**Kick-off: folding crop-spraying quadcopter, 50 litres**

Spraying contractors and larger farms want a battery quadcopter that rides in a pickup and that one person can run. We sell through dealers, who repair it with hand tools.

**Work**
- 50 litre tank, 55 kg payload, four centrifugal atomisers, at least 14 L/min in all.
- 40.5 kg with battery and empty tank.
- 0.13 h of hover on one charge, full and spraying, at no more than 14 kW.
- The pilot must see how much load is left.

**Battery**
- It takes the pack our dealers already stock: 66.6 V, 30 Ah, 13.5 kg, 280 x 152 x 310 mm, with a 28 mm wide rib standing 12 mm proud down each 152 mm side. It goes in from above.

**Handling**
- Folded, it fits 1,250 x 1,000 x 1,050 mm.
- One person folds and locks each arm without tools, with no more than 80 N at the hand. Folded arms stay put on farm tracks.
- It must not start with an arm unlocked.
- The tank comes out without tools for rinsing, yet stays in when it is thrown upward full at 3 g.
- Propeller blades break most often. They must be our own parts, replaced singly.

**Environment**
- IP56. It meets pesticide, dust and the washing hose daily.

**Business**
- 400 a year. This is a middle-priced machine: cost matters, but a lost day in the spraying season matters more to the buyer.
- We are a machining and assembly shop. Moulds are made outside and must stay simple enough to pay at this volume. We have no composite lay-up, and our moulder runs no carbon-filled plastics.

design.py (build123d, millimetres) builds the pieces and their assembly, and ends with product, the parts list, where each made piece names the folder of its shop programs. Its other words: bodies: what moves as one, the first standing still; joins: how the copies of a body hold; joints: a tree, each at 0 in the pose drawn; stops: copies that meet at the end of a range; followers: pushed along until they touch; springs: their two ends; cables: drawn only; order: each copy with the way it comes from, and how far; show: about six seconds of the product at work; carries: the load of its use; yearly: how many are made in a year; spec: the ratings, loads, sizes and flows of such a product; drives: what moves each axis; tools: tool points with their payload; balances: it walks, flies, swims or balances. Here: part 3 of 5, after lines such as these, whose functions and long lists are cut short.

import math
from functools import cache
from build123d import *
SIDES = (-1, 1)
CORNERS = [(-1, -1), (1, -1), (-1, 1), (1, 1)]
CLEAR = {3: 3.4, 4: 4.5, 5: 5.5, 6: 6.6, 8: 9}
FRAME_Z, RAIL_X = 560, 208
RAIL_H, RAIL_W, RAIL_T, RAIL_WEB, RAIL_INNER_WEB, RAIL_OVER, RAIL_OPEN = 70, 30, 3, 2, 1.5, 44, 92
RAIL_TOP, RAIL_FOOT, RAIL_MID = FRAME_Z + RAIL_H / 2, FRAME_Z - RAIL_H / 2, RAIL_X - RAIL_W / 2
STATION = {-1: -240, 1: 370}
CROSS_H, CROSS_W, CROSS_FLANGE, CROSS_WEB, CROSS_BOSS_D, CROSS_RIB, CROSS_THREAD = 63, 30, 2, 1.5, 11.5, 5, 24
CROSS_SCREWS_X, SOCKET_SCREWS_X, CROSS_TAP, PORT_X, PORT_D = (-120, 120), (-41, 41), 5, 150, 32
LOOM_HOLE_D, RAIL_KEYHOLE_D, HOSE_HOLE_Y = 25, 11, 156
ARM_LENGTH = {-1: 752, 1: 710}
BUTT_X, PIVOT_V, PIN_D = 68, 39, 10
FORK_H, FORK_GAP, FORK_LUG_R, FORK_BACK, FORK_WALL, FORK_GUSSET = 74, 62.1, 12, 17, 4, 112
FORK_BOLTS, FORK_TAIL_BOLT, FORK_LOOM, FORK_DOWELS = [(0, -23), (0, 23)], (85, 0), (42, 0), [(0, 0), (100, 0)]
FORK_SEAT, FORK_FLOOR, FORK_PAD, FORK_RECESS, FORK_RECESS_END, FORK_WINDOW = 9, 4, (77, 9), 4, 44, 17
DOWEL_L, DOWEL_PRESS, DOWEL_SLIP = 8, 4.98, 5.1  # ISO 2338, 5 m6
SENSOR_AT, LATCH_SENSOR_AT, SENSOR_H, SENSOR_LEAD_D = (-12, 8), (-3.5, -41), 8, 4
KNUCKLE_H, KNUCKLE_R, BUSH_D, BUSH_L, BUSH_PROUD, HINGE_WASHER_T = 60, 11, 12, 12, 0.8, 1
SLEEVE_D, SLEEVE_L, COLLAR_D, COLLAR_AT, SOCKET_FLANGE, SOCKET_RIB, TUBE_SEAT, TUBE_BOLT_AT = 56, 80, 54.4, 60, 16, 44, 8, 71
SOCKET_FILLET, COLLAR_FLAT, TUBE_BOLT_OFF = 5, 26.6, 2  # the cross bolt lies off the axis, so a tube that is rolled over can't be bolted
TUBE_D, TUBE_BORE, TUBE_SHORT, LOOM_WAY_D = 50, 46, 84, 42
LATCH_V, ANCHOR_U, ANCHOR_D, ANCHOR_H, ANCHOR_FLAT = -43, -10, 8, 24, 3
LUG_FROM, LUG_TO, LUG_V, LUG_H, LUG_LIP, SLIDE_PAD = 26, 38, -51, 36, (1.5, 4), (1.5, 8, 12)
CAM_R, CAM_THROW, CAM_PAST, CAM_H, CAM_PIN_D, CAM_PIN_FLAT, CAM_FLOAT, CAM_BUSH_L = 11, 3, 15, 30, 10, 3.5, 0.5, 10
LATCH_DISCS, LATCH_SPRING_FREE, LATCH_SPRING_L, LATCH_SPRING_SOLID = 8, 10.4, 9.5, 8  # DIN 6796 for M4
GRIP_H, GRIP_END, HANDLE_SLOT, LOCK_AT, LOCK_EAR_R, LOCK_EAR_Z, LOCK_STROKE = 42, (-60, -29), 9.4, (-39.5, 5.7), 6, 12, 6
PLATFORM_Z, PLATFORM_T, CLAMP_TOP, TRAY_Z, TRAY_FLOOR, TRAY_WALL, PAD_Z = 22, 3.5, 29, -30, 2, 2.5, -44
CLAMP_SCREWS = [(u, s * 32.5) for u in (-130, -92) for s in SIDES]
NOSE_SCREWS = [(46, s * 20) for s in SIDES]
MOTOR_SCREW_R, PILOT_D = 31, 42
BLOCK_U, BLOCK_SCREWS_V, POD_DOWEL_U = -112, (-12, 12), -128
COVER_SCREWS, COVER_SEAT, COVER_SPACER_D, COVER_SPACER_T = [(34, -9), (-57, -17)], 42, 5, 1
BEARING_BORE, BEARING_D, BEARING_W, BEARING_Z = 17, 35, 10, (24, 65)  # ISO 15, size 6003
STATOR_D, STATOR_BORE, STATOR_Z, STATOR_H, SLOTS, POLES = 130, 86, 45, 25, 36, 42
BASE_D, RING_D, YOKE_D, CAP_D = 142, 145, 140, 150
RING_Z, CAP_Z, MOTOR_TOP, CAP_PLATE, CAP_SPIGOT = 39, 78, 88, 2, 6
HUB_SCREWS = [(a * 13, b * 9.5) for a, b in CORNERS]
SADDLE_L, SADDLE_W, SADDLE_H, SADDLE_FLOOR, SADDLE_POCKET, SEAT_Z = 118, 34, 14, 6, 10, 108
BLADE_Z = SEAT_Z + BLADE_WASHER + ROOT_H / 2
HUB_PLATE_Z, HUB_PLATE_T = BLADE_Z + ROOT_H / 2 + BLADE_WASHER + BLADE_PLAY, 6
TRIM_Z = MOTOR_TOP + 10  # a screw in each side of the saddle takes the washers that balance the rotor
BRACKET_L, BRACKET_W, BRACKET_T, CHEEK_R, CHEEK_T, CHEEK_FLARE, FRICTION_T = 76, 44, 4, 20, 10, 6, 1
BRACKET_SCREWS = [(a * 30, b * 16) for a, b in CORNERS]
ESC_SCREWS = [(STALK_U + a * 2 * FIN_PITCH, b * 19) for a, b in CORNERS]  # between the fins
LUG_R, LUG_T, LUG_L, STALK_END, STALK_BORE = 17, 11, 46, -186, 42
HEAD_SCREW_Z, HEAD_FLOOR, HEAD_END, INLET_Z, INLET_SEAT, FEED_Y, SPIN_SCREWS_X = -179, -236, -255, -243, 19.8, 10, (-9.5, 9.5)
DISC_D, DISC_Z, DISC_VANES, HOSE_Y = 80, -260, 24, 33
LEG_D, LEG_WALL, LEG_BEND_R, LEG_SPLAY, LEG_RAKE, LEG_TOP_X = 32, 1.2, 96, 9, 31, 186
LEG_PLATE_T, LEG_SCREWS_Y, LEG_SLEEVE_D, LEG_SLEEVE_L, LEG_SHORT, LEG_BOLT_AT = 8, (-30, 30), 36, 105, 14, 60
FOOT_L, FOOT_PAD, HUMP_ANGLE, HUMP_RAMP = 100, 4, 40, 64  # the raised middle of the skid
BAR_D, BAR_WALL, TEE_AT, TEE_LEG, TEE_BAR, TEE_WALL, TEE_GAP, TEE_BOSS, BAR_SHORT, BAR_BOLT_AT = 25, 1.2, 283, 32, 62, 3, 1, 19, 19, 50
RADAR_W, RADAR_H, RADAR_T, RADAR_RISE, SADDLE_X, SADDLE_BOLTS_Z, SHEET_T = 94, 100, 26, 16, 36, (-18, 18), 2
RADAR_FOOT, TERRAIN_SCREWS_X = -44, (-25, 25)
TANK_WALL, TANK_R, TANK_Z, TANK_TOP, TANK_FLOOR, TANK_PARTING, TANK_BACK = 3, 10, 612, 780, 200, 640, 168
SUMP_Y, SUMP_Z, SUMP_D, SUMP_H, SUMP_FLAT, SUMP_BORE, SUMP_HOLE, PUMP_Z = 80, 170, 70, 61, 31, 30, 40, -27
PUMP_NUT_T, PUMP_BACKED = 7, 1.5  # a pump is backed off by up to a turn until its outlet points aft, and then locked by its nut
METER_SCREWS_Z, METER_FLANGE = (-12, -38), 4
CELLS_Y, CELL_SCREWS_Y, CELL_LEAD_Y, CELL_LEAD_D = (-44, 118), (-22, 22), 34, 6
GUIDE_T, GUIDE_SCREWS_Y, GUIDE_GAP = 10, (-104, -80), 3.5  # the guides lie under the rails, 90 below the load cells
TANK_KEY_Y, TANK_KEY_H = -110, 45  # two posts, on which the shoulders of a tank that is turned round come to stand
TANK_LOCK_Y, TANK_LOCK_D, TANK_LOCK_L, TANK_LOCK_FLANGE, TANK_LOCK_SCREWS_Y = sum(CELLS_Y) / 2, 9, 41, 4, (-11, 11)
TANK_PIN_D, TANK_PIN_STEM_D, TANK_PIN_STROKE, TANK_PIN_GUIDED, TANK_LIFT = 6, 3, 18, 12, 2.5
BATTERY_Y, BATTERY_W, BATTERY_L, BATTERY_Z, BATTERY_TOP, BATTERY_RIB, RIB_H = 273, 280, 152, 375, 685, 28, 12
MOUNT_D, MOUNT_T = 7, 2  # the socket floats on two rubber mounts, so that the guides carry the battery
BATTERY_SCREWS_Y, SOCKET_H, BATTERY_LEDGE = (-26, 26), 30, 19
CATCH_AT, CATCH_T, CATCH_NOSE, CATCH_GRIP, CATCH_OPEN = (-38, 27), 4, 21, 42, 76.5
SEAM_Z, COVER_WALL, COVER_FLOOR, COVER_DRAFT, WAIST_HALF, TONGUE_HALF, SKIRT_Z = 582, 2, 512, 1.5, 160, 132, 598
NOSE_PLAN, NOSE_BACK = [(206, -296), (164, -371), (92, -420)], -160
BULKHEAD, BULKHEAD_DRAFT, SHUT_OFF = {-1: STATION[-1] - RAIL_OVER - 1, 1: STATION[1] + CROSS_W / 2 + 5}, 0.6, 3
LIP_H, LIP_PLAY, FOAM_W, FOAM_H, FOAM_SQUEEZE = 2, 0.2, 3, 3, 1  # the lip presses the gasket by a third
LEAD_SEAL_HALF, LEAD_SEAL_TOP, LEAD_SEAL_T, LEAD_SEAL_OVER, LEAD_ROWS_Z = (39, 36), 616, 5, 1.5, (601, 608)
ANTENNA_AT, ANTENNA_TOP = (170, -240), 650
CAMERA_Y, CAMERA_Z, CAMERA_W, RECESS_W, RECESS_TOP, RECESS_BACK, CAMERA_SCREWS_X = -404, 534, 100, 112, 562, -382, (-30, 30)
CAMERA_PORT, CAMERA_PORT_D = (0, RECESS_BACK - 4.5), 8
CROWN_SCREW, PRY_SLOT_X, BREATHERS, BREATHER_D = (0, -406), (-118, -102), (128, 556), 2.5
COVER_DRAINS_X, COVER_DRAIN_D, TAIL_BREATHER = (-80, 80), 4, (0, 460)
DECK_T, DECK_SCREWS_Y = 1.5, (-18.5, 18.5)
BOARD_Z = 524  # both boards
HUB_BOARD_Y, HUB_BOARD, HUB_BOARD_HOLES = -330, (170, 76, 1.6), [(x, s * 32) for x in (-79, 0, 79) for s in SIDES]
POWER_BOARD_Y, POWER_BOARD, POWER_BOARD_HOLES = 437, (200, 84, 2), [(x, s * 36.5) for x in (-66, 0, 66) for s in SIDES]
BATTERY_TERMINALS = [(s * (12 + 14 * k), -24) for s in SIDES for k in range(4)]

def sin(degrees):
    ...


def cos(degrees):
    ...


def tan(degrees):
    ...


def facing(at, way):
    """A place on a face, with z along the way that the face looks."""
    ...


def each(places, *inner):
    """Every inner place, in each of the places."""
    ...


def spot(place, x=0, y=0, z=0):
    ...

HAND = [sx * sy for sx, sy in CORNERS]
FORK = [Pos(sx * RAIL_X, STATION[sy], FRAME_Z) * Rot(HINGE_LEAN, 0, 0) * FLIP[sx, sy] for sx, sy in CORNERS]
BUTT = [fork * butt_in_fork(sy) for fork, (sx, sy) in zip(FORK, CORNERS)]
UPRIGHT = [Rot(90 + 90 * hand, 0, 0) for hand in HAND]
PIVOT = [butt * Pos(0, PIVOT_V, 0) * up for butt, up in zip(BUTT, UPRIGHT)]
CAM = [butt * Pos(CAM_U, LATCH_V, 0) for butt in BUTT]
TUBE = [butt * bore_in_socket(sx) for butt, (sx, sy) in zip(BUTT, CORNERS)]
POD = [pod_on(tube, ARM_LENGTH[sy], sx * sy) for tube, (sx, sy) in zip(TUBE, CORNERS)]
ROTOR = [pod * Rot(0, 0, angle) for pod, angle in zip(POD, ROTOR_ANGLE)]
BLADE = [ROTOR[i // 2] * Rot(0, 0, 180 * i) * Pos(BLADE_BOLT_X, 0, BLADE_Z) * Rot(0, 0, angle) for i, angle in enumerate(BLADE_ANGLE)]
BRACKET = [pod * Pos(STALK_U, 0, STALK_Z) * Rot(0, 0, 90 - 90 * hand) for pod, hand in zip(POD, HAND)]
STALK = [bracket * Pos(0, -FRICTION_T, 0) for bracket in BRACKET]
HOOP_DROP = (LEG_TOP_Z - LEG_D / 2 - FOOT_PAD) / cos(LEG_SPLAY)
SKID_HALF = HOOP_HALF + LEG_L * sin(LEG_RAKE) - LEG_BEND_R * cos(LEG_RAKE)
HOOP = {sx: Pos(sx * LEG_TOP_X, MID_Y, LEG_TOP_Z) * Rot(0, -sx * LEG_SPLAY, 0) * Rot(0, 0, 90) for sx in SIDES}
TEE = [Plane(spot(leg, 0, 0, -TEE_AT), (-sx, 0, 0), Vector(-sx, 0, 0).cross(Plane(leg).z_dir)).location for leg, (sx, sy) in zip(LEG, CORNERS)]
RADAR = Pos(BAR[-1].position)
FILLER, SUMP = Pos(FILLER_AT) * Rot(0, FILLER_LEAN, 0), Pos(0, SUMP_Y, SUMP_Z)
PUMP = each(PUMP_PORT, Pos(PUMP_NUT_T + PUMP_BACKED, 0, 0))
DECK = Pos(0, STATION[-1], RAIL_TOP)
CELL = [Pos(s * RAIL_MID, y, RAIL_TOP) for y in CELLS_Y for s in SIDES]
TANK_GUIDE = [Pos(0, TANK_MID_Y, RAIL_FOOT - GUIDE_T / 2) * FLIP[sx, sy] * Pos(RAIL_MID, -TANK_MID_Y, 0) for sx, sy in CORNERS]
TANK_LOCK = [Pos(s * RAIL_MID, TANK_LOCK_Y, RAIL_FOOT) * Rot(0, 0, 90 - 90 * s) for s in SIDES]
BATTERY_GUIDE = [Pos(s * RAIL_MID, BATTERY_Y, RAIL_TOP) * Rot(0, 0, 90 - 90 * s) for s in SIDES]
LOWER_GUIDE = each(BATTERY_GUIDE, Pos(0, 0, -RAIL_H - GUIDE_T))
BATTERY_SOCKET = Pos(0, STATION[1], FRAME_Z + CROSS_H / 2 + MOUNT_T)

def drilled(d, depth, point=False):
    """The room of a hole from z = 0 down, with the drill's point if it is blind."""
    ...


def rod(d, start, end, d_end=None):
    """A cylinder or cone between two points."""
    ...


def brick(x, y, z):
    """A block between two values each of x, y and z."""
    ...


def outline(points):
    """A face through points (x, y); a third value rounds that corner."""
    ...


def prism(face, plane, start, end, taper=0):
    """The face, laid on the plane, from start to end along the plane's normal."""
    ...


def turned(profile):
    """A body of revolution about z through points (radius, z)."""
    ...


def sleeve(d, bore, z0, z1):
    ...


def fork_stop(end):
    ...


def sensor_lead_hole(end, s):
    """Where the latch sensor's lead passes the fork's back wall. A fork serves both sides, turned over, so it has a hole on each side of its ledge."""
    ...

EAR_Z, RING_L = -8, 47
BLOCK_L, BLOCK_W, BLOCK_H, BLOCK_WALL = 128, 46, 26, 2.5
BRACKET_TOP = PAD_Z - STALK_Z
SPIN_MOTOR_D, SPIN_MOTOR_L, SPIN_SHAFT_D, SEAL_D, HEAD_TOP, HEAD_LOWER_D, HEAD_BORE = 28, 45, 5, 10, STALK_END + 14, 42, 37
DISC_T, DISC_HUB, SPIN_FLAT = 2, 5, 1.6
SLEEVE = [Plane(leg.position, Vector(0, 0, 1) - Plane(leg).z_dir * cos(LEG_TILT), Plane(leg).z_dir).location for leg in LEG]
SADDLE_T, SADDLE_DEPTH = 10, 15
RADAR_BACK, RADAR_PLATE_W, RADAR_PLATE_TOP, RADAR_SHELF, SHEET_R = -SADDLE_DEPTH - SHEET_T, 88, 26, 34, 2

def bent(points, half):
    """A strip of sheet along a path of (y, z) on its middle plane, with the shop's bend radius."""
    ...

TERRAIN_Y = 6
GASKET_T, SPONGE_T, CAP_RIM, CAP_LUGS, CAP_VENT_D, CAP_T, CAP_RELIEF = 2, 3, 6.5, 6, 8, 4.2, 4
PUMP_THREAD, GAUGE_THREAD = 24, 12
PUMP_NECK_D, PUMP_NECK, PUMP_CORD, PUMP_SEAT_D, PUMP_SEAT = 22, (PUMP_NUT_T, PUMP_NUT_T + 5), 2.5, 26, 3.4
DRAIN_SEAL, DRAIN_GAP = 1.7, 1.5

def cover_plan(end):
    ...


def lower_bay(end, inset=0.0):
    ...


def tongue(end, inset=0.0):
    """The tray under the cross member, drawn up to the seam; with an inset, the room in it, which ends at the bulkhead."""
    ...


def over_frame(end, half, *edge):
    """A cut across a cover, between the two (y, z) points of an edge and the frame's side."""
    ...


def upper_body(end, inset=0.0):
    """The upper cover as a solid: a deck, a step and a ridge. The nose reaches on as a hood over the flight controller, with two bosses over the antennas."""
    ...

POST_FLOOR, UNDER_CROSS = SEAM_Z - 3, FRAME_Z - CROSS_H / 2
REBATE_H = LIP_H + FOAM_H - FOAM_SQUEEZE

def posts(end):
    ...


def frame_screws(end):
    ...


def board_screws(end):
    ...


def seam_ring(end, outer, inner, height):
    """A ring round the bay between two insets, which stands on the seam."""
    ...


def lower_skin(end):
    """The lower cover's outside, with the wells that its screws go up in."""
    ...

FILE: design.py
def make_lower_cover(end):
    with BuildPart() as cover:
        add(lower_skin(end))
        with BuildPart(mode=Mode.SUBTRACT):
            add([lower_bay(end, COVER_WALL), tongue(end, COVER_WALL)])
            # of the tongue's walls a rim and two gussets stay
            add(over_frame(end, TONGUE_HALF + 1, (STATION[end] + end * (CROSS_W / 2 + 1), UNDER_CROSS - 0.2), (BULKHEAD[end] - end * 2, SEAM_Z + 1)))
            add([rod(13.4, (*p, COVER_FLOOR), (*p, SEAM_Z), 11.4) for p in posts(end)], mode=Mode.SUBTRACT)
            add([rod(14, (*p, COVER_FLOOR), (*p, UNDER_CROSS), 13) for p in frame_screws(end)], mode=Mode.SUBTRACT)
            add([rod(6.8, (*p, COVER_FLOOR), (*p, BOARD_Z), 6.2) for p in board_screws(end)], mode=Mode.SUBTRACT)
            if end < 0:
                add(rod(7, (*CROWN_SCREW, RECESS_TOP), (*CROWN_SCREW, SEAM_Z), 6.2), mode=Mode.SUBTRACT)
        add(seam_ring(end, COVER_WALL / 2, COVER_WALL, LIP_H))
        for places, z, d, depth in ((posts(end), SEAM_Z, CLEAR[3], 4), (frame_screws(end), UNDER_CROSS, CLEAR[3], 4), (board_screws(end), BOARD_Z, 2.3, 9.5),
                                    ([(x, STATION[end]) for x in COVER_DRAINS_X], COVER_FLOOR + 3, COVER_DRAIN_D, 4)):
            with Locations([(*p, z) for p in places]):
                add(drilled(d, depth), mode=Mode.SUBTRACT)
        if end < 0:
            add([Pos(x, CAMERA_Y + 6, RECESS_TOP + 4) * drilled(CLEAR[3], 5) for x in CAMERA_SCREWS_X], mode=Mode.SUBTRACT)
            add([Pos(*CROWN_SCREW, SEAM_Z) * drilled(2.3, 14), Pos(*CAMERA_PORT, RECESS_TOP + 4) * drilled(CAMERA_PORT_D, 5)], mode=Mode.SUBTRACT)
    return cover.part


@cache
def upper_skin(end):
    with BuildPart() as skin:
        add(upper_body(end))
        if end < 0:
            add(rod(6.4, (*CROWN_SCREW, SEAM_Z + 3), (*CROWN_SCREW, 625), 7.2), mode=Mode.SUBTRACT)
    return skin.part


def lead_notch(grow=0.0):
    """The notch in the tail's bulkhead, in which the battery's leads come in."""
    (low, high), top = [half + grow for half in LEAD_SEAL_HALF], LEAD_SEAL_TOP + grow
    foot = SEAM_Z + LIP_H - grow if grow else SEAM_Z - 1
    return outline([(-low, foot), (low, foot), (high, top, 3), (-high, top, 3)])


def make_upper_cover(end):
    half = cover_plan(end)[0][0] + 1
    with BuildPart() as cover:
        add(upper_skin(end))
        with BuildPart(mode=Mode.SUBTRACT):
            add(upper_body(end, COVER_WALL))
            add([rod(6.4, (*p, SEAM_Z), (*p, 650), 7.6) for p in posts(end)], mode=Mode.SUBTRACT)
            if end < 0:
                add(rod(9.6, (*CROWN_SCREW, SEAM_Z), (*CROWN_SCREW, 625), 10.8), mode=Mode.SUBTRACT)
                rib = outline([(-COVER_WALL, -half), (0, -half), (0, half), (-COVER_WALL, half)])
                add(Pos(0, BULKHEAD[end], 0) * Rot(0, 0, 90) * prism(rib, Plane.XY, SEAM_Z, 640, taper=-BULKHEAD_DRAFT), mode=Mode.SUBTRACT)
        add(seam_ring(end, COVER_WALL / 2 - LIP_PLAY, COVER_WALL + 1, REBATE_H), mode=Mode.SUBTRACT)
        with Locations([facing((*p, SEAM_Z), (0, 0, -1)) for p in posts(end)]):
            add(drilled(2.3, 12), mode=Mode.SUBTRACT)
        if end < 0:
            # the hood's skirt is cut away over the rails
            waist = outline([(-WAIST_HALF + 1, SEAM_Z - 2), (WAIST_HALF - 1, SEAM_Z - 2), (WAIST_HALF, SKIRT_Z + 1), (-WAIST_HALF, SKIRT_Z + 1)])
            behind = [(BULKHEAD[end] + (z - SEAM_Z) * tan(BULKHEAD_DRAFT), z) for z in (SEAM_Z - 1, SKIRT_Z)]
            add(over_frame(end, half, *behind) - prism(waist, Plane.XZ, 0, 400), mode=Mode.SUBTRACT)
            add(Pos(*CROWN_SCREW, SEAM_Z + 4) * drilled(CLEAR[3], 4), mode=Mode.SUBTRACT)
            add(brick(PRY_SLOT_X, (NOSE_PLAN[2][1], NOSE_PLAN[1][1]), (SEAM_Z, SEAM_Z + LIP_H - 0.2)), mode=Mode.SUBTRACT)
        else:
            add(prism(lead_notch(), Plane.XZ, 1 - BULKHEAD[end], -BULKHEAD[end] - 5), mode=Mode.SUBTRACT)
    return cover.part


def make_cover_gasket(end):
    seat = COVER_WALL / 2 - LIP_PLAY
    with BuildPart() as gasket:
        add(seam_ring(end, seat, seat + FOAM_W, REBATE_H + FOAM_SQUEEZE / 2))
        split(bisect_by=Plane.XY.offset(SEAM_Z + LIP_H - FOAM_SQUEEZE / 2))
        if end > 0:
            add(prism(lead_notch(), Plane.XZ, 1 - BULKHEAD[end], -BULKHEAD[end] - 5), mode=Mode.SUBTRACT)
    return gasket.part


# Where each lead leaves the battery's socket, with its diameter: the heavy ones in two rows, and the data lead
SOCKET_LEADS = [(round(x * 0.51, 1), LEAD_ROWS_Z[1 - i % 2], 6.5) for i, (x, y) in enumerate(BATTERY_TERMINALS)] + [(0, LEAD_ROWS_Z[0], 4)]


def make_lead_seal():
    """Foam that the cover presses all round; its holes are a tenth smaller than their leads."""
    with BuildPart() as seal:
        with BuildSketch():
            add(lead_notch(LEAD_SEAL_OVER))
            for x, z, d in SOCKET_LEADS:
                with Locations((x, z)):
                    Circle(round(0.9 * d, 1) / 2, mode=Mode.SUBTRACT)
        extrude(amount=LEAD_SEAL_T)
    return seal.part


def breathers(end):
    """Small holes with porous plugs let a bay breathe: two in the nose's cheeks, one in the tail's floor. Each place has z out of the wall."""
    (x0, y0), (x1, y1), (x, z) = *NOSE_PLAN[1:], BREATHERS
    cheeks = [facing((s * x, y0 + (x - x0) * (y1 - y0) / (x1 - x0), z), (s * (y0 - y1), x1 - x0, 0)) for s in SIDES]
    return cheeks if end < 0 else [facing((*TAIL_BREATHER, COVER_FLOOR), (0, 0, -1))]


def bulkhead_ports(end):
    """In line with the cross member's ports; each place lies on the bay's side of the wall, and has z into the bay."""
    return [facing((s * PORT_X, BULKHEAD[end] + end * (COVER_WALL + 0.5), FRAME_Z), (0, end, 0)) for s in SIDES]


def floor_holes(end):
    """What is drilled after moulding: place, diameter and depth."""
    ports = each(bulkhead_ports(end), Pos(0, 0, -3) * Rot(180, 0, 0))
    return [(place, d, 2 * COVER_WALL) for d, places in ((BREATHER_D, breathers(end)), (PORT_D, ports)) for place in places]


def make_floor(end):
    with BuildPart() as cover:
        add(make_lower_cover(end))
        add([place * drilled(d, depth) for place, d, depth in floor_holes(end)], mode=Mode.SUBTRACT)
    return cover.part


def make_lower_nose():
    return make_floor(-1)


def make_upper_nose():
    return make_upper_cover(-1)


def make_lower_tail():
    return make_floor(1)


def make_upper_tail():
    return make_upper_cover(1)


def deck_plan():
    with BuildSketch() as plan:
        add(outline([(s * x, t * y, 4) for s, t, back in ((1, -1, 1), (1, 1, -1), (-1, 1, 1), (-1, -1, -1))
                     for x, y in ((100, 34), (120, 24), (RAIL_MID + 7, 24))[::back]]))
        with Locations([(s * RAIL_MID, y) for s in SIDES for y in DECK_SCREWS_Y]):
            Circle(CLEAR[3] / 2, mode=Mode.SUBTRACT)
        with Locations([(x, 0) for x in (-ANTENNA_AT[0], *SOCKET_SCREWS_X, ANTENNA_AT[0])]):
            Circle(CLEAR[3] / 2, mode=Mode.SUBTRACT)
        with Locations([(s * 132, 0) for s in SIDES]):
            SlotOverall(36, 22, mode=Mode.SUBTRACT)
        with Locations([(x, 0) for x in (-RECEIVER_X, 0, RECEIVER_X)]):
            RectangleRounded(28, 34, 6, mode=Mode.SUBTRACT)
    return plan.sketch


def make_deck():
    with BuildPart() as deck:
        extrude(deck_plan(), DECK_T)
    return deck.part


CAMERA_YOKE_W, CAMERA_YOKE_END = 16, -8


def make_camera_yoke():
    half, top = CAMERA_W / 2 - 4 + SHEET_T / 2, RECESS_TOP - CAMERA_Z - SHEET_T / 2
    with BuildPart() as yoke:
        add(Pos(0, 6, 0) * (Plane.XZ * bent([(-half, CAMERA_YOKE_END), (-half, top), (half, top), (half, CAMERA_YOKE_END)], CAMERA_YOKE_W / 2)))
        add(rod(CLEAR[3], (-CAMERA_W, 6, 0), (CAMERA_W, 6, 0)), mode=Mode.SUBTRACT)
        with Locations([(x, 6, top + SHEET_T) for x in CAMERA_SCREWS_X]):
            add(drilled(CLEAR[3], 2 * SHEET_T), mode=Mode.SUBTRACT)
    return yoke.part


def bare_board(size, holes):
    with BuildPart() as board:
        with BuildSketch():
            RectangleRounded(size[0], size[1], BOARD_CORNER)
            with Locations(holes):
                Circle(1.6, mode=Mode.SUBTRACT)
        extrude(amount=size[2])
    return board.part


BOARD_CORNER = 3


def make_hub_board():
    return bare_board(HUB_BOARD, HUB_BOARD_HOLES)


def make_power_board():
    return bare_board(POWER_BOARD, POWER_BOARD_HOLES)


# Standard parts

WAVE_T, RING_SQUEEZED, RING_ROOM = 0.5, 0.75, 1.35  # an O-ring's groove is so deep and so wide, in cords


def screw(d, length, head_d, head_h, edge, key):
    with BuildPart() as part:
        add(turned([(0, -length), (d / 2, -length), (d / 2, 0), (head_d / 2, 0), (head_d / 2, head_h - edge), (head_d / 2 - edge, head_h), (0, head_h)]))
        with BuildSketch(Plane.XY.offset(head_h)):
            RegularPolygon(key / 2, 6, major_radius=False)
        extrude(amount=-head_h / 2, mode=Mode.SUBTRACT)
    return part.part


@cache
def standard(name):
    """A screw, nut, dowel, wave washer or O-ring, by its standard and size."""
    kind, size = name.split()
    d, length = (*map(float, size.lstrip("M").split("x")), 0)[:2]
    if kind == "ISO4762":
        return screw(d, length, {3: 5.5, 4: 7, 5: 8.5, 6: 10, 8: 13}[d], d, 0.1 * d, 0.78 * d)
    if kind == "ISO7380":
        return screw(d, length, {3: 5.7, 4: 7.6, 5: 9.5, 6: 10.5, 8: 14}[d], 0.55 * d, 0.42 * d, 0.55 * d)
    if kind == "TAPPING":
        return screw(d, length, 5.5, 2.4, 0.9, 2)
    if kind == "DIN137":
        return sleeve(9, 4.3, 0, WAVE_T)
    if kind == "ISO2338":
        return turned([(0, 0), (d / 2 - 0.5, 0), (d / 2, 0.5), (d / 2, length - 0.5), (d / 2 - 0.5, length), (0, length)])
    if kind == "ORING":
        return Solid.make_torus((d + length) / 2, length / 2)
    flats, height = {3: (5.5, 4), 4: (7, 5), 5: (8, 6.2), 8: (13, 4)}[d]
    with BuildPart() as nut:
        with BuildSketch():
            RegularPolygon(flats / 2, 6, major_radius=False)
            Circle(d / 2, mode=Mode.SUBTRACT)
        extrude(amount=height)
    return nut.part


def rounded_box(x, y, z, r):
    """A block between two values each of x, y and z, with its upright edges rounded."""
    return prism(outline([(x[0], y[0], r), (x[1], y[0], r), (x[1], y[1], r), (x[0], y[1], r)]), Plane.XY, *z)


def make_arm_tube(end):
    """One tube serves both sides, so it has a hole for the pod's dowel in the top of each."""
    with BuildPart() as tube:
        for d, mode in ((TUBE_D, Mode.ADD), (TUBE_BORE, Mode.SUBTRACT)):
            add(rod(d, (TUBE_SEAT, 0, 0), (ARM_LENGTH[end] - TUBE_SHORT, 0, 0)), mode=mode)
        add(rod(CLEAR[5], (TUBE_BOLT_AT, -TUBE_D, TUBE_BOLT_OFF), (TUBE_BOLT_AT, TUBE_D, TUBE_BOLT_OFF)), mode=Mode.SUBTRACT)
        with Locations([TUBE[k].inverse() * POD[k] * Pos(POD_DOWEL_U, 0, CLAMP_TOP) for k in (end + 1, end + 2)]):
            add(drilled(DOWEL_SLIP, 10), mode=Mode.SUBTRACT)
    return tube.part


def make_hinge_bush():
    return sleeve(BUSH_D + 0.04, PIN_D + 0.03, BUSH_PROUD - BUSH_L, BUSH_PROUD)


def make_cam_bush():
    return sleeve(BUSH_D + 0.04, CAM_PIN_D + 0.03, -CAM_BUSH_L, 0)


def make_slide_pad():
    t, width, height = SLIDE_PAD
    return brick((-t, 0), (-width / 2, width / 2), (-height / 2, height / 2))


def make_hinge_washer():
    bore, t = BUSH_D / 2 + 0.1, HINGE_WASHER_T
    return turned([(bore, 0), (KNUCKLE_R, 0), (KNUCKLE_R, t - 0.5), (KNUCKLE_R - 0.5, t), (bore, t)])


def make_disc_springs(d, bore, t, count, length):
    """Conical springs in series, from z = 0 up, as they are fitted; the stack ends in a small side."""
    pitch = length / count
    with BuildPart() as stack:
        for k in range(count):
            high, low = (k + 1) * pitch - t, k * pitch
            inside, outside = (high, low) if (count - k) % 2 else (low, high)
            add(turned([(bore / 2, inside), (bore / 2 + 0.3, inside), (d / 2 - 0.3, outside), (d / 2, outside), (d / 2, outside + t), (d / 2 - 0.3, outside + t),
                        (bore / 2 + 0.3, inside + t), (bore / 2, inside + t)]))
    return stack.part


LOCK_COLLAR, LOCK_TOP = 10, 24


def make_safety_lock():
    low = HANDLE_SLOT / 2
    with BuildPart() as lock:
        add(rod(8, (0, 0, low), (0, 0, LOCK_TOP)))
        with BuildSketch(Plane.XY.offset(LOCK_EAR_Z)):
            RegularPolygon(5, 6, major_radius=False)
        extrude(amount=5)
        add([rod(4.04, (0, 0, low), (0, 0, LOCK_TOP)), rod(6, (0, 0, LOCK_COLLAR - 2.5), (0, 0, LOCK_COLLAR + LOCK_STROKE))], mode=Mode.SUBTRACT)
    return lock.part


def make_lock_plunger():
    pin = [(0, -2), (1.5, -2), (1.98, -1.5), (1.98, LOCK_COLLAR - 2), (2.9, LOCK_COLLAR - 2), (2.9, LOCK_COLLAR), (1.98, LOCK_COLLAR), (1.98, LOCK_TOP)]
    return turned(pin + [(4.5, LOCK_TOP), (4.5, LOCK_TOP + 6), (7, LOCK_TOP + 8), (7, LOCK_TOP + 12, 2), (0, LOCK_TOP + 12)])


def make_flanged_sleeve(d, bore, length, flange_d, flange_t):
    return turned([(bore / 2, -length), (d / 2, -length), (d / 2, 0), (flange_d / 2, 0), (flange_d / 2, flange_t), (bore / 2, flange_t)])


def ring_groove(d, cord):
    """The room for an O-ring round a thread, from the shoulder at z = 0 up."""
    return sleeve(d + 2 * RING_ROOM * cord, d, 0, RING_SQUEEZED * cord)


def make_vent_valve():
    r = CAP_VENT_D / 2
    return turned([(2.8, CAP_T + 1), (r + 2, CAP_T + 1), (r + 2, CAP_T), (r, CAP_T), (r, 0), (r + 0.7, 0), (r - 0.4, -2), (0.6, -11), (0, -11), (0, -9.5), (2.8, -2)])


def make_arm_sensor():
    with BuildPart() as sensor:
        add(rounded_box((-8, 11.2), (-6, 6), (0, SENSOR_H), 1))
        add(Rot(180, 0, 0) * drilled(3, 6), mode=Mode.SUBTRACT)
    return sensor.part


def make_latch_sensor():
    with BuildPart() as sensor:
        add(rounded_box((-4.5, 22), (-6, 6), (-SENSOR_H, 0), 1))
        add(brick((4, 22), (-6, 6), (-1, 0)), mode=Mode.SUBTRACT)  # the gap under the handle's ear
        add(drilled(CLEAR[3], SENSOR_H), mode=Mode.SUBTRACT)
    return sensor.part


def make_grommet(hole, sheet, lip):
    r = hole / 2
    return turned([(r - 1.5, -sheet - 2), (r - 0.4, -sheet - 2), (r + 0.7, -sheet), (r, -sheet), (r, 0), (r + lip, 0), (r + lip, 2), (r - 1.5, 2)])


def make_stator():
    with BuildPart() as stator:
        with BuildSketch(Plane.XY.offset(STATOR_Z)):
            Circle(STATOR_D / 2)
            Circle(STATOR_BORE / 2 + 0.03, mode=Mode.SUBTRACT)
            with PolarLocations(STATOR_D / 2, SLOTS, 180 / SLOTS):
                Rectangle(34, 1.6, mode=Mode.SUBTRACT)
        extrude(amount=STATOR_H)
        with BuildSketch(Plane.XY.offset(STATOR_Z - 4.5)):
            with PolarLocations(55.5, SLOTS):
                Rectangle(13, 6.6)
        extrude(amount=STATOR_H + 9)
    return stator.part


def make_magnet_rotor():
    with BuildPart() as rotor:
        with BuildSketch(Plane.XY.offset(STATOR_Z - 1)):
            Circle(YOKE_D / 2 - 0.03)
            Circle(YOKE_D / 2 - 2, mode=Mode.SUBTRACT)
            with PolarLocations(STATOR_D / 2 + 2.1, POLES):
                Rectangle(3, 8.2)
        extrude(amount=STATOR_H + 2)
    return rotor.part


ESC_U, ESC_HALF, ESC_TOP = (-66, 18), 29, -5


def make_speed_controller():
    with BuildPart() as controller:
        add(rounded_box(ESC_U, (-ESC_HALF, ESC_HALF), (TRAY_Z + TRAY_FLOOR, ESC_TOP), 4))
        add([rod(14, (-56, s * 20, ESC_TOP), (-28, s * 20, ESC_TOP)) for s in SIDES])
        add([rod(3, (u, v, TRAY_Z + TRAY_FLOOR), (u, v, TRAY_Z + TRAY_FLOOR + 5)) for u, v in ESC_SCREWS], mode=Mode.SUBTRACT)
    return controller.part


def make_arm_light():
    with BuildPart() as light:
        add(rounded_box((-12, 12), (-17, 17), (0, BLOCK_WALL), 4))
        add(prism(outline([(-5, 1), (5, 1), (5, 15, 4), (-5, 15, 4)]), Plane.YZ, -12, 14))
        with Locations([(0, v, BLOCK_WALL) for v in BLOCK_SCREWS_V]):
            add(drilled(CLEAR[4], BLOCK_WALL), mode=Mode.SUBTRACT)
    return light.part


def make_atomiser_motor():
    with BuildPart() as motor:
        add(turned([(3, 0), (SPIN_MOTOR_D / 2, 0), (SPIN_MOTOR_D / 2, SPIN_MOTOR_L), (0, SPIN_MOTOR_L), (0, SPIN_MOTOR_L - 2), (2.53, SPIN_MOTOR_L - 2),
                    (2.53, SPIN_MOTOR_L - 6), (7.3, SPIN_MOTOR_L - 6),
                    (7.3, 6), (2.53, 6), (2.53, 1), (3, 1)]))
        add([rod(3, (x, 0, 0), (x, 0, 5)) for x in SPIN_SCREWS_X], mode=Mode.SUBTRACT)
    return motor.part


SPIN_SHOULDER, SPIN_END = DISC_Z + DISC_HUB - HEAD_FLOOR, DISC_Z - 7 - HEAD_FLOOR


def make_atomiser_rotor():
    r = SPIN_SHAFT_D / 2
    with BuildPart() as rotor:
        add(turned([(0, SPIN_END), (2, SPIN_END), (2, SPIN_SHOULDER), (r, SPIN_SHOULDER), (r, 6.1), (7, 6.1), (7, SPIN_MOTOR_L - 6.1), (r, SPIN_MOTOR_L - 6.1),
                    (r, SPIN_MOTOR_L - 2.5), (0, SPIN_MOTOR_L - 2.5)]))
        add(brick((SPIN_FLAT, 3), (-3, 3), (SPIN_END, SPIN_SHOULDER)), mode=Mode.SUBTRACT)
    return rotor.part


ELBOW_TOP = 20


def make_hose_elbow():
    y = HOSE_Y - INLET_SEAT
    with BuildPart() as elbow:
        add([rod(8, (0, -8, 0), (0, 0, 0)), rod(12.4, (0, 0, 0), (0, 4, 0)), rod(11, (0, 4, 0), (0, y, 0)), rod(13, (0, y, -6), (0, y, ELBOW_TOP))])
        add([rod(5, (0, -8, 0), (0, y, 0)), rod(6, (0, y, -3), (0, y, ELBOW_TOP)), Rot(-90, 0, 0) * ring_groove(8, 1)], mode=Mode.SUBTRACT)
    return elbow.part


def make_drip_valve():
    return turned([(4, -20), (6, -20), (6, -8), (7.5, -8), (7.5, -4), (6, -4), (6, 2), (9, 2), (9, 18), (8, 20), (4, 20)])


TIE_Z = -50


def make_hose_tie():
    with BuildPart() as tie:
        with BuildSketch(Plane.XY.offset(TIE_Z - 2)):
            for grow, mode in ((1.2, Mode.ADD), (0, Mode.SUBTRACT)):
                r = 14.8 + grow
                add(outline([(-r, -r, r - 0.01), (r, -r, r - 0.01), (r, 6, 6), (8 + grow, 27 + grow, 5), (-8 - grow, 27 + grow, 5), (-r, 6, 6)]), mode=mode)
        extrude(amount=4)
    return tie.part


BAR_TIE_X, BAR_LEAD = 74, (10, -10)  # each radar's lead is tied behind the crossbar


def make_bar_tie():
    wrap = 40  # degrees to each side of the lead, over which the strap stands off the bar
    with BuildPart() as tie:
        with BuildSketch(Plane.YZ):
            with Locations((0, -BAR_D / 2 - 2.5)):
                Rectangle(5, 4)
            for grow, mode in ((1.2, Mode.ADD), (0, Mode.SUBTRACT)):
                r = BAR_D / 2 + grow
                Circle(r, mode=mode)
                add(outline([(0, 0), (r * cos(wrap), -r * sin(wrap)), (r / cos(wrap), 0, 1.5 + grow), (r * cos(wrap), r * sin(wrap))]), rotation=-45, mode=mode)
        extrude(amount=2, both=True)
    return tie.part


def make_obstacle_radar():
    low, top = RADAR_RISE - RADAR_H / 2, RADAR_RISE + RADAR_H / 2
    half, face = RADAR_W / 2, RADAR_T - RADAR_BACK
    with BuildPart() as radar:
        add(prism(outline([(-half, low, 8), (half, low, 8), (half, top, 8), (-half, top, 8)]), Plane.XZ, -RADAR_BACK, 14 - RADAR_BACK))
        add(prism(outline([(14 - half, low + 6, 6), (half - 14, low + 6, 6), (half - 14, top - 6, 6), (14 - half, top - 6, 6)]), Plane.XZ, 14 - RADAR_BACK,
                  RADAR_T - RADAR_BACK, taper=12))
        for x, z in [(s * (half - 7), z) for s in SIDES for z in (low + 8, top - 8)]:
            add(rod(6, (x, RADAR_BACK - 14, z), (x, RADAR_BACK - 16, z), 4))
        add([rod(7, (s * 24, RADAR_BACK - RADAR_T, 6), (s * 24, RADAR_BACK - RADAR_T - 2, 6), 5) for s in SIDES])
        for s in SIDES:
            add(prism(outline([(s * (half - x), top - z, 1.9) for x, z in ((3.5, 15), (7.5, 15), (7.5, 31), (3.5, 31))]), Plane.XZ, -RADAR_BACK, 14 - RADAR_BACK),
                mode=Mode.SUBTRACT)
        add(brick((-half, half), (RADAR_BACK - RADAR_T + 1, RADAR_BACK - RADAR_T), (RADAR_RISE + 2, RADAR_RISE + 3.5)), mode=Mode.SUBTRACT)
        # the sunk window of the antenna, a step near the foot and the vent
        for wide, (z0, z1) in ((23, (RADAR_RISE + 6, top - 12)), (21, (low + 11, low + 20))):
            add(prism(outline([(-wide, z0, 2), (wide, z0, 2), (wide, z1, 2), (-wide, z1, 2)]), Plane.XZ, face, face - 1), mode=Mode.SUBTRACT)
        add(facing((0, -face, 5), (0, -1, 0)) * drilled(4, 1.5), mode=Mode.SUBTRACT)
        add([rod(4, (s * SADDLE_X, RADAR_BACK, z), (s * SADDLE_X, RADAR_BACK - 10, z)) for s in SIDES for z in SADDLE_BOLTS_Z], mode=Mode.SUBTRACT)
    return radar.part


TERRAIN_H = 20


def make_terrain_radar():
    with BuildPart() as radar:
        add(rounded_box((-39, 39), (-40, 24), (RADAR_FOOT - TERRAIN_H, RADAR_FOOT), 8))
        with Locations([(s * 31, -32, RADAR_FOOT + 1.5) for s in SIDES]):
            add(drilled(6, 2))
        add(rounded_box((-23, 23), (-37, -22), (RADAR_FOOT - 1, RADAR_FOOT), 2), mode=Mode.SUBTRACT)
        with Locations([(x, TERRAIN_Y, RADAR_FOOT) for x in TERRAIN_SCREWS_X]):
            add(drilled(4, 8), mode=Mode.SUBTRACT)
    return radar.part


LAMP_X, CAMERA_FACE = 35, -18


def make_camera():
    ear = CAMERA_W / 2 - 4
    with BuildPart() as camera:
        with BuildSketch(Plane.XZ.offset(6)):
            SlotOverall(CAMERA_W, 29)
        extrude(amount=-CAMERA_FACE - 6)
        with BuildSketch(Plane.XZ.offset(-CAMERA_FACE)):
            SlotOverall(CAMERA_W - 5, 24)
        extrude(amount=-1.5, mode=Mode.SUBTRACT)
        add(prism(outline([(-6, -12), (16, -12, 5), (16, 12, 5), (-6, 12)]), Plane.YZ, -ear, ear))
        add(rod(14, (0, CAMERA_FACE + 2, 0), (0, CAMERA_FACE - 1, 0), 11))
        add([rod(3, (s * ear, 6, 0), (s * (ear - 7), 6, 0)) for s in SIDES], mode=Mode.SUBTRACT)
    return camera.part


def make_camera_lamp():
    return turned([(0, 0), (9, 0), (9, 2), (7.5, 2), (4.5, 0.6), (3, 0.6), (2, 2), (0, 2.4)])


def make_module(length, width, height):
    with BuildPart() as module:
        add(rounded_box((-length / 2, length / 2), (-width / 2, width / 2), (0, height), 4))
        chamfer(module.edges().group_by(Axis.Z)[-1], 1.5)
    return module.part


FLIGHT_BOX, DAMPER_T, RECEIVER_BOX, RECEIVER_X, JUNCTION_BOX, JUNCTION_Y = (72, 56, 22), 4, (46, 56, 16), 70, (70, 40, 20), -190
ANTENNA_D, ANTENNA_H = 26, 46


def make_antenna():
    with BuildPart() as antenna:
        add(turned([(0, 0), (ANTENNA_D / 2, 0), (ANTENNA_D / 2 - 1, ANTENNA_H, 4), (0, ANTENNA_H)]))
        add(Rot(180, 0, 0) * drilled(3, 8), mode=Mode.SUBTRACT)
    return antenna.part


CELL_FLANGE = 4


def make_load_cell():
    with BuildPart() as cell:
        add(rounded_box((-13, 13), (-28, 28), (0, CELL_FLANGE), 4))
        add(rounded_box((-13, 13), (-16, 16), (CELL_FLANGE, 12), 5))
        add(rod(14, (0, 0, 12), (0, 0, 14)))
        add(rounded_box((-17, 17), (-16, 16), (14, TANK_Z - RAIL_TOP), 4))  # the platen spreads the load on the tank's wall
        with Locations([(0, y, CELL_FLANGE) for y in CELL_SCREWS_Y]):
            add(drilled(CLEAR[4], CELL_FLANGE), mode=Mode.SUBTRACT)
    return cell.part


def make_battery_socket():
    with BuildPart() as socket:
        add(rounded_box((-48, 48), (-13, 13), (0, 4), 4))
        add(rounded_box((-31, 31), (-13, 13), (4, SOCKET_H), 3))
        blade = outline([(-6, SOCKET_H), (6, SOCKET_H), (6, SOCKET_H + 9), (4, SOCKET_H + 12), (-4, SOCKET_H + 12), (-6, SOCKET_H + 9)])
        with GridLocations(8, 1, 7, 1):
            add(prism(blade, Plane.YZ, -1, 1))
        with Locations([(x, 0, 4) for x in SOCKET_SCREWS_X]):
            add(drilled(MOUNT_D, 4), mode=Mode.SUBTRACT)
    return socket.part


MOUNT_TOP = 5


def make_socket_mount():
    r = MOUNT_D / 2
    return turned([(1.6, -MOUNT_T), (r + 2.5, -MOUNT_T), (r + 2.5, 0), (r, 0), (r, 4), (r + 0.7, 4), (r, MOUNT_TOP), (1.6, MOUNT_TOP)])


def make_battery():
    half, deep, ledge, plug = BATTERY_W / 2, BATTERY_L / 2, RAIL_TOP + GUIDE_T, BATTERY_SOCKET.position.Z + SOCKET_H
    over = STATION[1] - BATTERY_Y
    with BuildPart() as battery:
        add(rounded_box((-half, half), (-deep, deep), (BATTERY_Z, BATTERY_TOP), 18))
        chamfer(battery.edges().filter_by(Plane.XY), 6)
        rib = [(-BATTERY_RIB / 2, ledge), (-BATTERY_RIB / 2, BATTERY_Z + 45), (-7, BATTERY_Z + 20), (7, BATTERY_Z + 20), (BATTERY_RIB / 2, BATTERY_Z + 45),
               (BATTERY_RIB / 2, ledge)]
        add(prism(outline(rib), Plane.YZ, -half - RIB_H, half + RIB_H) & rounded_box((-half - RIB_H, half + RIB_H), (-BATTERY_RIB / 2, BATTERY_RIB / 2), (0, ledge), 4))
        add(rounded_box((-half - 28, half + 28), (-BATTERY_LEDGE, BATTERY_LEDGE), (ledge, ledge + 22), 5))
        add([brick((s * (half - 8), s * half), (s * BATTERY_LEDGE, s * 48), (ledge - 0.5, ledge + CATCH_T + 0.5)) for s in SIDES], mode=Mode.SUBTRACT)
        add(rounded_box((-44, 44), (deep - 10, over + 15), (plug, plug + 38), 6))
        mouth = outline([(x * 26, over + y * 6.2) for x, y in ((-1, -1), (1, -1), (1, 1), (-1, 1))])
        add([prism(mouth, Plane.XY, plug, plug + 13), prism(mouth, Plane.XY, plug + 3, plug, taper=-30)], mode=Mode.SUBTRACT)
        handle = outline([(-75, BATTERY_TOP), (-66, BATTERY_TOP + 28, 10), (66, BATTERY_TOP + 28, 10), (75, BATTERY_TOP), (58, BATTERY_TOP), (54, BATTERY_TOP + 17, 5),
                          (-54, BATTERY_TOP + 17, 5), (-58, BATTERY_TOP)])
        add(prism(handle, Plane.XZ, -11, 11))
        add(rod(16, (95, 40, BATTERY_TOP), (95, 40, BATTERY_TOP + 2)))
    return battery.part

PUMP_OUTLET, PUMP_NIPPLE, PUMP_L, PUMP_STUB = (28, 42), (104, 27), 116, 15 + PUMP_NUT_T + PUMP_BACKED
# All four hoses and all four leads of the tank screw off by hand, and the unlocked tank lifts out: thread, outside and length of each
PUMP_PLUG, SENSOR_PLUG, COUPLING, NIPPLE_L = (12, 15, 34), (8, 10, 28), (10, 13, 28), 8


def make_plug(thread_d, d, length, bore=0):
    """It screws on a nipple and stops on the shoulder at z = 0."""
    r = d / 2
    return turned([(thread_d / 2, 0), (r, 0), (r, 12), (r - 1, 12), (r - 1, length - 5), (r - 2, length), (bore / 2, length), (bore / 2, NIPPLE_L), (thread_d / 2, NIPPLE_L)])


def make_pump():
    fins = [p for k in range(6) for p in ((21, 48 + 9 * k), (24, 48 + 9 * k), (24, 53 + 9 * k), (21, 53 + 9 * k))]
    r, neck, (near, far) = PUMP_THREAD / 2, PUMP_NECK_D / 2, PUMP_NECK
    stub = [(8, -PUMP_STUB), (r, -PUMP_STUB), (r, -far), (neck, -far), (neck, -near), (r, -near), (r, 0)]
    with BuildPart() as pump:
        with Locations(Rot(0, 90, 0)):
            add(turned([*stub, (22, 0), (22, 14), (29, 16), (29, 40), (21, 44), *fins, (21, 104),
                        (25, 104), (25, PUMP_L - 4), (20, PUMP_L), (0, PUMP_L),
                        (0, 102), (4.03, 102), (4.03, 92), (12.3, 92), (12.3, 52), (4.03, 52), (4.03, 35), (25, 35), (25, 21), (8, 21)]))
        x, y = PUMP_NIPPLE
        add([rod(PUMP_PLUG[1], (x, 16, 0), (x, y, 0)), rod(PUMP_PLUG[0], (x, y, 0), (x, y + NIPPLE_L, 0))])
        x, y = PUMP_OUTLET
        add(rod(13, (x, 26, 0), (x, y, 0)))
        add(rod(9, (x, 20, 0), (x, y, 0)), mode=Mode.SUBTRACT)
    return pump.part


def make_pump_nut():
    with BuildPart() as nut:
        with BuildSketch():
            RegularPolygon(18, 6, major_radius=False)
            Circle(PUMP_THREAD / 2, mode=Mode.SUBTRACT)
        extrude(amount=PUMP_NUT_T)
    return nut.part


def make_tank_key():
    return turned([(0, -4), (2, -4), (2, 0), (6, 0), (6, TANK_KEY_H, 3), (0, TANK_KEY_H)])


def make_tank_lock():
    """The plunger's case: its flat back lies on the rail at z = 0, with a pilot between its screws."""
    mouth, r = -RAIL_W / 2, TANK_LOCK_D / 2
    with BuildPart() as lock:
        with BuildSketch(Plane.YZ.offset(mouth)):
            Rectangle(TANK_LOCK_D, r, align=(Align.CENTER, Align.MAX))
            with Locations((0, -r)):
                Circle(r)
        extrude(amount=TANK_LOCK_L)
        with BuildSketch():
            SlotCenterToCenter(2 * TANK_LOCK_SCREWS_Y[1], 10, rotation=90)
        extrude(amount=-TANK_LOCK_FLANGE)
        add(turned([(0, 0), (2.4, 0), (2.4, 2), (1.9, 2.5), (0, 2.5)]))
        with Locations(facing((mouth, 0, -r), (-1, 0, 0))):
            add([drilled(TANK_PIN_D + 0.06, TANK_PIN_GUIDED + TANK_PIN_STROKE), drilled(TANK_PIN_STEM_D + 0.2, TANK_LOCK_L)], mode=Mode.SUBTRACT)
        with Locations([(0, y) for y in TANK_LOCK_SCREWS_Y]):
            add(drilled(CLEAR[4], TANK_LOCK_FLANGE), mode=Mode.SUBTRACT)
    return lock.part


def make_tank_lock_pin():
    """Locked, with the case's mouth at z = 0: its spring holds the knob on the case's end. Drawn back and given a quarter turn, it stays back."""
    r, stem, tip, knob = TANK_PIN_D / 2, TANK_PIN_STEM_D / 2, -TANK_PIN_STROKE, TANK_LOCK_L
    with BuildPart() as pin:
        add(turned([(0, tip), (r - 0.5, tip), (r, tip + 0.5), (r, TANK_PIN_GUIDED), (stem, TANK_PIN_GUIDED), (stem, knob), (4, knob), (4, knob + 7),
                    (8, knob + 10), (8, knob + 14, 2), (0, knob + 14)]))
    return pin.part


def make_impeller():
    with BuildPart() as impeller:
        add(turned([(0, 26), (4, 26), (4, 32), (21, 32), (21, 34), (4, 34), (4, 52.1), (12, 52.1), (12, 91.9), (4, 91.9), (4, 101), (0, 101)]))
        with BuildSketch(Plane.XY.offset(22)):
            with PolarLocations(14, 6):
                Rectangle(12, 1.6, rotation=25)
        extrude(amount=10)
    return impeller.part


METER_T, METER_X, METER_PLUG_Z = 22, 23, -25
METER_FACE = SUMP_FLAT + METER_T
METER_OUTLETS_X = [sx * (METER_X - 7 * sy) for sx, sy in CORNERS]


def make_flow_meter():
    mid = SUMP_FLAT + METER_T / 2
    with BuildPart() as meter:
        add(prism(outline([(-10, -7, 4), (10, -7, 4), (10, -45, 4), (-10, -45, 4)]), Plane.XZ, -SUMP_FLAT, -SUMP_FLAT - METER_FLANGE))
        for s in SIDES:
            add([rod(36, (s * METER_X, SUMP_FLAT, PUMP_Z), (s * METER_X, SUMP_FLAT + METER_T, PUMP_Z)),
                 rod(13, (s * METER_X, mid + 3, PUMP_Z - 6), (s * METER_X, mid + 3, PUMP_Z - 28))])
        add([rod(COUPLING[0], (x, METER_FACE, PUMP_Z), (x, METER_FACE + NIPPLE_L, PUMP_Z)) for x in METER_OUTLETS_X])
        add([rod(d, (0, SUMP_FLAT + METER_FLANGE, METER_PLUG_Z), (0, end, METER_PLUG_Z)) for d, end in ((12, METER_FACE), (SENSOR_PLUG[0], METER_FACE + NIPPLE_L))])
        add([rod(CLEAR[4], (0, 0, z), (0, 60, z)) for z in METER_SCREWS_Z], mode=Mode.SUBTRACT)
    return meter.part


GAUGE_L = 22


def make_level_gauge():
    nipple = SENSOR_PLUG[0] / 2
    with BuildPart() as gauge:
        add(turned([(0, -14), (GAUGE_THREAD / 2, -14), (GAUGE_THREAD / 2, 0), (7, 0), (7, GAUGE_L), (nipple, GAUGE_L), (nipple, GAUGE_L + NIPPLE_L), (0, GAUGE_L + NIPPLE_L)]))
        with BuildSketch():
            RegularPolygon(9.5, 6, major_radius=False)
        extrude(amount=7)
        add(ring_groove(GAUGE_THREAD, 1.5), mode=Mode.SUBTRACT)
    return gauge.part


def make_basket(d, flange, depth):
    with BuildPart() as basket:
        add(turned([(0, -depth), (d / 2, -depth), (d / 2, 0), (flange / 2, 0), (flange / 2, 1.5), (d / 2 - 1, 1.5), (d / 2 - 1, 1 - depth), (0, 1 - depth)]))
        with Locations((0, 0, -depth / 2 + 3)), PolarLocations(d / 2, 8):
            Box(6, d / 4, depth - 18, mode=Mode.SUBTRACT)
    return basket.part


DOWN, RIGHT, LEFT, BACK, FRONT = Rot(180, 0, 0), Rot(0, 90, 0), Rot(0, -90, 0), Rot(-90, 0, 0), Rot(90, 0, 0)
FOLD_STOPS = [fork * Pos(*fork_stop(sy), -37.5) for fork, (sx, sy) in zip(FORK, CORNERS)]
SENSOR = [butt * Pos(*SENSOR_AT, 0) * up * Pos(0, 0, -FORK_GAP / 2) for butt, up in zip(BUTT, UPRIGHT)]
LATCH_SENSOR = [butt * Pos(*LATCH_SENSOR_AT, 0) * up * Pos(0, 0, -ANCHOR_H / 2) for butt, up in zip(BUTT, UPRIGHT)]
SENSOR_LEAD = [fork * facing(sensor_lead_hole(sy, sx * sy), (0, -1, 0)) for fork, (sx, sy) in zip(FORK, CORNERS)]
LATCH_SPRING = each(CAM, Pos(CAM_PIN_FLAT, 0, 0) * RIGHT)
HOSE_HOLE = [facing((s * (RAIL_X - RAIL_W), HOSE_HOLE_Y, FRAME_Z), (-s, 0, 0)) for s in SIDES]
PORT = [facing((sx * PORT_X, STATION[sy] - sy * CROSS_W / 2, FRAME_Z), (0, -sy, 0)) for sx, sy in CORNERS]
BULKHEAD_PORT, VENT = bulkhead_ports(-1) + bulkhead_ports(1), breathers(-1) + breathers(1)
COVER_BOLT = [Pos(*p, POST_FLOOR) * DOWN for end in SIDES for p in posts(end)] + [Pos(*CROWN_SCREW, SEAM_Z + 3)]
SOCKET_MOUNT = each([BATTERY_SOCKET], *[Pos(x, 0, 0) for x in SOCKET_SCREWS_X])
DECK_SPACER = each([DECK], *[Pos(x, 0, 0) for x in SOCKET_SCREWS_X])
DECK_GAP = (RAIL_H - CROSS_H) / 2
LEG_PLATE = [Pos(sx * LEG_TOP_X, STATION[sy], RAIL_FOOT - LEG_PLATE_T / 2) * Rot(0, 0, 90 - 90 * sx) for sx, sy in CORNERS]
FOOT = [HOOP[sx] * Pos(sy * (SKID_HALF - FOOT_L / 2), 0, -HOOP_DROP) * RIGHT for sx, sy in CORNERS]
VALVE_AT = [(Pos(14, hand * 29.5, -92), (-0.62, hand * 0.04, -0.77)) for hand in HAND]
VALVE = [pod * facing(at.position, along) for pod, (at, along) in zip(POD, VALVE_AT)]
BLOCK = each(POD, Pos(BLOCK_U, 0, CLAMP_TOP))
SPIN_MOTOR = each(STALK, Pos(0, 0, HEAD_FLOOR))
DRAIN = SUMP * Pos(0, 0, -SUMP_H - DRAIN_GAP)
CELL_LEAD = [cell * Pos(0, -SIDES[i // 2] * CELL_LEAD_Y, 0) for i, cell in enumerate(CELL)]
ON_DECK = DECK * Pos(0, 0, DECK_T)
KNUCKLE_FACE = each(PIVOT, Pos(0, 0, KNUCKLE_H / 2), DOWN * Pos(0, 0, KNUCKLE_H / 2))
CAM_FACE = each(CAM, Pos(0, 0, CAM_H / 2), DOWN * Pos(0, 0, CAM_H / 2))
SLIDE_PADS = each(BUTT, *[Pos(LUG_TO, LATCH_V + 1.5, s * (HANDLE_SLOT + SLIDE_PAD[2]) / 2) for s in SIDES])
TUBE_BOLT = each(TUBE, Pos(TUBE_BOLT_AT, 0, TUBE_BOLT_OFF))
COVER_SPACER = each(POD, *[Pos(u, s * COVER_SEAT, z) * Rot(-s * 90, 0, 0) for s in SIDES for u, z in COVER_SCREWS])
SPIN_SCREW = each(STALK, *[Pos(x, 0, HEAD_END + 7) * DOWN for x in SPIN_SCREWS_X])
ELBOW, GAUGE = each(STALK, Pos(0, INLET_SEAT, INLET_Z)), SUMP * Pos(0, -SUMP_FLAT, PUMP_Z) * FRONT
PUMP_PLUGS, SENSOR_PLUGS = each(PUMP, Pos(*PUMP_NIPPLE, 0) * BACK), [GAUGE * Pos(0, 0, GAUGE_L), SUMP * Pos(0, METER_FACE, METER_PLUG_Z) * BACK]
COUPLINGS = each([SUMP], *[Pos(x, METER_FACE, PUMP_Z) * BACK for x in METER_OUTLETS_X])
YOKE_BOLT = [Pos(x, CAMERA_Y + 6, RECESS_TOP) for x in CAMERA_SCREWS_X]
# where a screw enters a rail's flange, with z away from the rail
CELL_BOLT = each(CELL, *[Pos(0, y, 0) for y in CELL_SCREWS_Y])
GUIDE_BOLT = [Pos(*spot(guide, 0, y)[:2], RAIL_FOOT) * DOWN for guide in TANK_GUIDE for y in GUIDE_SCREWS_Y]
GUIDE_BOLT += each(BATTERY_GUIDE + each(LOWER_GUIDE, Pos(0, 0, GUIDE_T) * DOWN), *[Pos(0, y, 0) for y in BATTERY_SCREWS_Y])

# Each kind of screw, nut and ring: its standard, and where the copies sit. Thread lock cracks PC, ABS and ASA, so screws in those have a nylon patch
SCREWS = {
    "Fork screw, thread lock": ("ISO4762 M8x30", each(FORK, *[Pos(FORK_SEAT, y, z) * RIGHT for y, z in FORK_BOLTS])),
    "Fork dowel": ("ISO2338 5x8", each(FORK, *[Pos(DOWEL_L - RAIL_WEB - 0.5, y, z) * LEFT for y, z in FORK_DOWELS])),
    "Fork tail screw, thread lock": ("ISO4762 M6x12", each(FORK, Pos(-RAIL_WEB, *FORK_TAIL_BOLT) * LEFT)),
    "Sensor screw, thread lock": ("ISO7380 M3x10", each(SENSOR, Pos(0, 0, (FORK_GAP - FORK_H) / 2) * DOWN)),
    "Latch sensor screw, thread lock": ("ISO7380 M3x14", each(LATCH_SENSOR, Pos(0, 0, -SENSOR_H) * DOWN)),
    "Hinge nut, thread lock": ("ISO4035 M8", each(PIVOT, Pos(0, 0, -FORK_H / 2) * DOWN)),
    "Latch screw, thread lock": ("ISO7380 M4x25", each(LATCH_SPRING, Pos(0, 0, LATCH_SPRING_L))),
    "Tube bolt": ("ISO4762 M5x65", each(TUBE_BOLT, Pos(0, -COLLAR_FLAT, 0) * FRONT)),
    "Tube nut": ("ISO7040 M5", each(TUBE_BOLT, Pos(0, COLLAR_FLAT, 0) * BACK)),
    "Pod dowel": ("ISO2338 5x8", each(POD, Pos(POD_DOWEL_U, 0, CLAMP_TOP - DOWEL_L))),
    "Clamp screw, thread lock": ("ISO4762 M5x16", each(POD, *[Pos(u, v, EAR_Z) * DOWN for u, v in CLAMP_SCREWS + NOSE_SCREWS])),
    "Motor screw, thread lock": ("ISO4762 M5x14", each(POD, *[Rot(0, 0, 45 + 90 * k) * Pos(MOTOR_SCREW_R, 0, PLATFORM_Z - PLATFORM_T) * DOWN for k in range(4)])),
    "Shaft screw, thread lock": ("ISO7380 M6x14", each(ROTOR, Pos(0, 0, BEARING_Z[0] - 3) * DOWN)),
    "Hub screw, thread lock": ("ISO4762 M5x14", each(ROTOR, *[Pos(x, y, MOTOR_TOP + SADDLE_FLOOR) for x, y in HUB_SCREWS])),
    "Trim screw, thread lock": ("ISO7380 M3x5", each(ROTOR, *[Pos(0, s * SADDLE_W / 2, TRIM_Z) * Rot(-s * 90, 0, 0) for s in SIDES])),
    "Blade bolt, thread lock": ("ISO7380 M8x40", each(BLADE, Pos(0, 0, HUB_PLATE_Z + HUB_PLATE_T - 1 - BLADE_Z))),
    "Pod screw, thread lock": ("ISO7380 M3x8", each(COVER_SPACER, Pos(0, 0, COVER_SPACER_T))),
    "Controller screw, thread lock": ("ISO7380 M3x6", each(POD, *[Pos(u, v, TRAY_Z) * DOWN for u, v in ESC_SCREWS])),
    "Block screw, nylon patch": ("ISO7380 M4x8", each(BLOCK, *[Pos(0, v, BLOCK_WALL) for v in BLOCK_SCREWS_V])),
    "Bracket screw, thread lock": ("ISO4762 M3x10", each(BRACKET, *[Pos(x, y, BRACKET_TOP - BRACKET_T) * DOWN for x, y in BRACKET_SCREWS])),
    "Stalk bolt": ("ISO7380 M5x30", each(BRACKET, Pos(0, CHEEK_T, 0) * BACK)),
    "Stalk nut": ("ISO7040 M5", each(STALK, Pos(0, -LUG_T, 0) * FRONT)),
    "Head screw, thread lock": ("ISO7380 M3x6", each(STALK, Pos(23.7, 0, HEAD_SCREW_Z) * RIGHT, Pos(-23.7, 0, HEAD_SCREW_Z) * LEFT)),
    "Atomiser screw, thread lock": ("ISO4762 M3x16", each(SPIN_SCREW, Pos(0, 0, 0.5))),
    "Disc nut": ("ISO10511 M4", each(STALK, Pos(0, 0, DISC_Z) * DOWN)),
    "Leg screw, thread lock": ("ISO4762 M6x10", [Pos(sx * RAIL_MID, STATION[sy] + y, RAIL_FOOT + RAIL_T) for sx, sy in CORNERS for y in LEG_SCREWS_Y]),
    "Leg bolt": ("ISO7380 M4x45", each(SLEEVE, Pos(LEG_SLEEVE_D / 2, 0, -LEG_BOLT_AT) * RIGHT)),
    "Leg nut": ("ISO10511 M4", each(SLEEVE, Pos(-LEG_SLEEVE_D / 2, 0, -LEG_BOLT_AT) * LEFT)),
    "Tee bolt": ("ISO7380 M4x45", [tee * Pos(x, 0, 0) * Rot(90 - 90 * hand, 0, 0) * Pos(0, 0, TEE_BOSS + 0.5) for tee, hand in zip(TEE, HAND) for x in (0, BAR_BOLT_AT)]),
    "Tee nut": ("ISO10511 M4", [tee * Pos(x, 0, 0) * Rot(90 + 90 * hand, 0, 0) * Pos(0, 0, TEE_BOSS + 0.5) for tee, hand in zip(TEE, HAND) for x in (0, BAR_BOLT_AT)]),
    "Radar screw, nylon patch": ("ISO4762 M4x40", each([RADAR], *[Pos(s * SADDLE_X, SADDLE_DEPTH, z) * BACK for s in SIDES for z in SADDLE_BOLTS_Z])),
    "Terrain screw, nylon patch": ("ISO7380 M4x8", each([RADAR], *[Pos(x, TERRAIN_Y, RADAR_FOOT + SHEET_T) for x in TERRAIN_SCREWS_X])),
    "Cell screw, thread lock": ("ISO7380 M4x8", each(CELL_BOLT, Pos(0, 0, CELL_FLANGE))),
    "Guide screw, thread lock": ("ISO7380 M4x14", each(GUIDE_BOLT, Pos(0, 0, GUIDE_T))),
    "Tank lock screw, thread lock": ("ISO7380 M4x8", each(TANK_LOCK, *[Pos(0, y, -TANK_LOCK_FLANGE) * DOWN for y in TANK_LOCK_SCREWS_Y])),
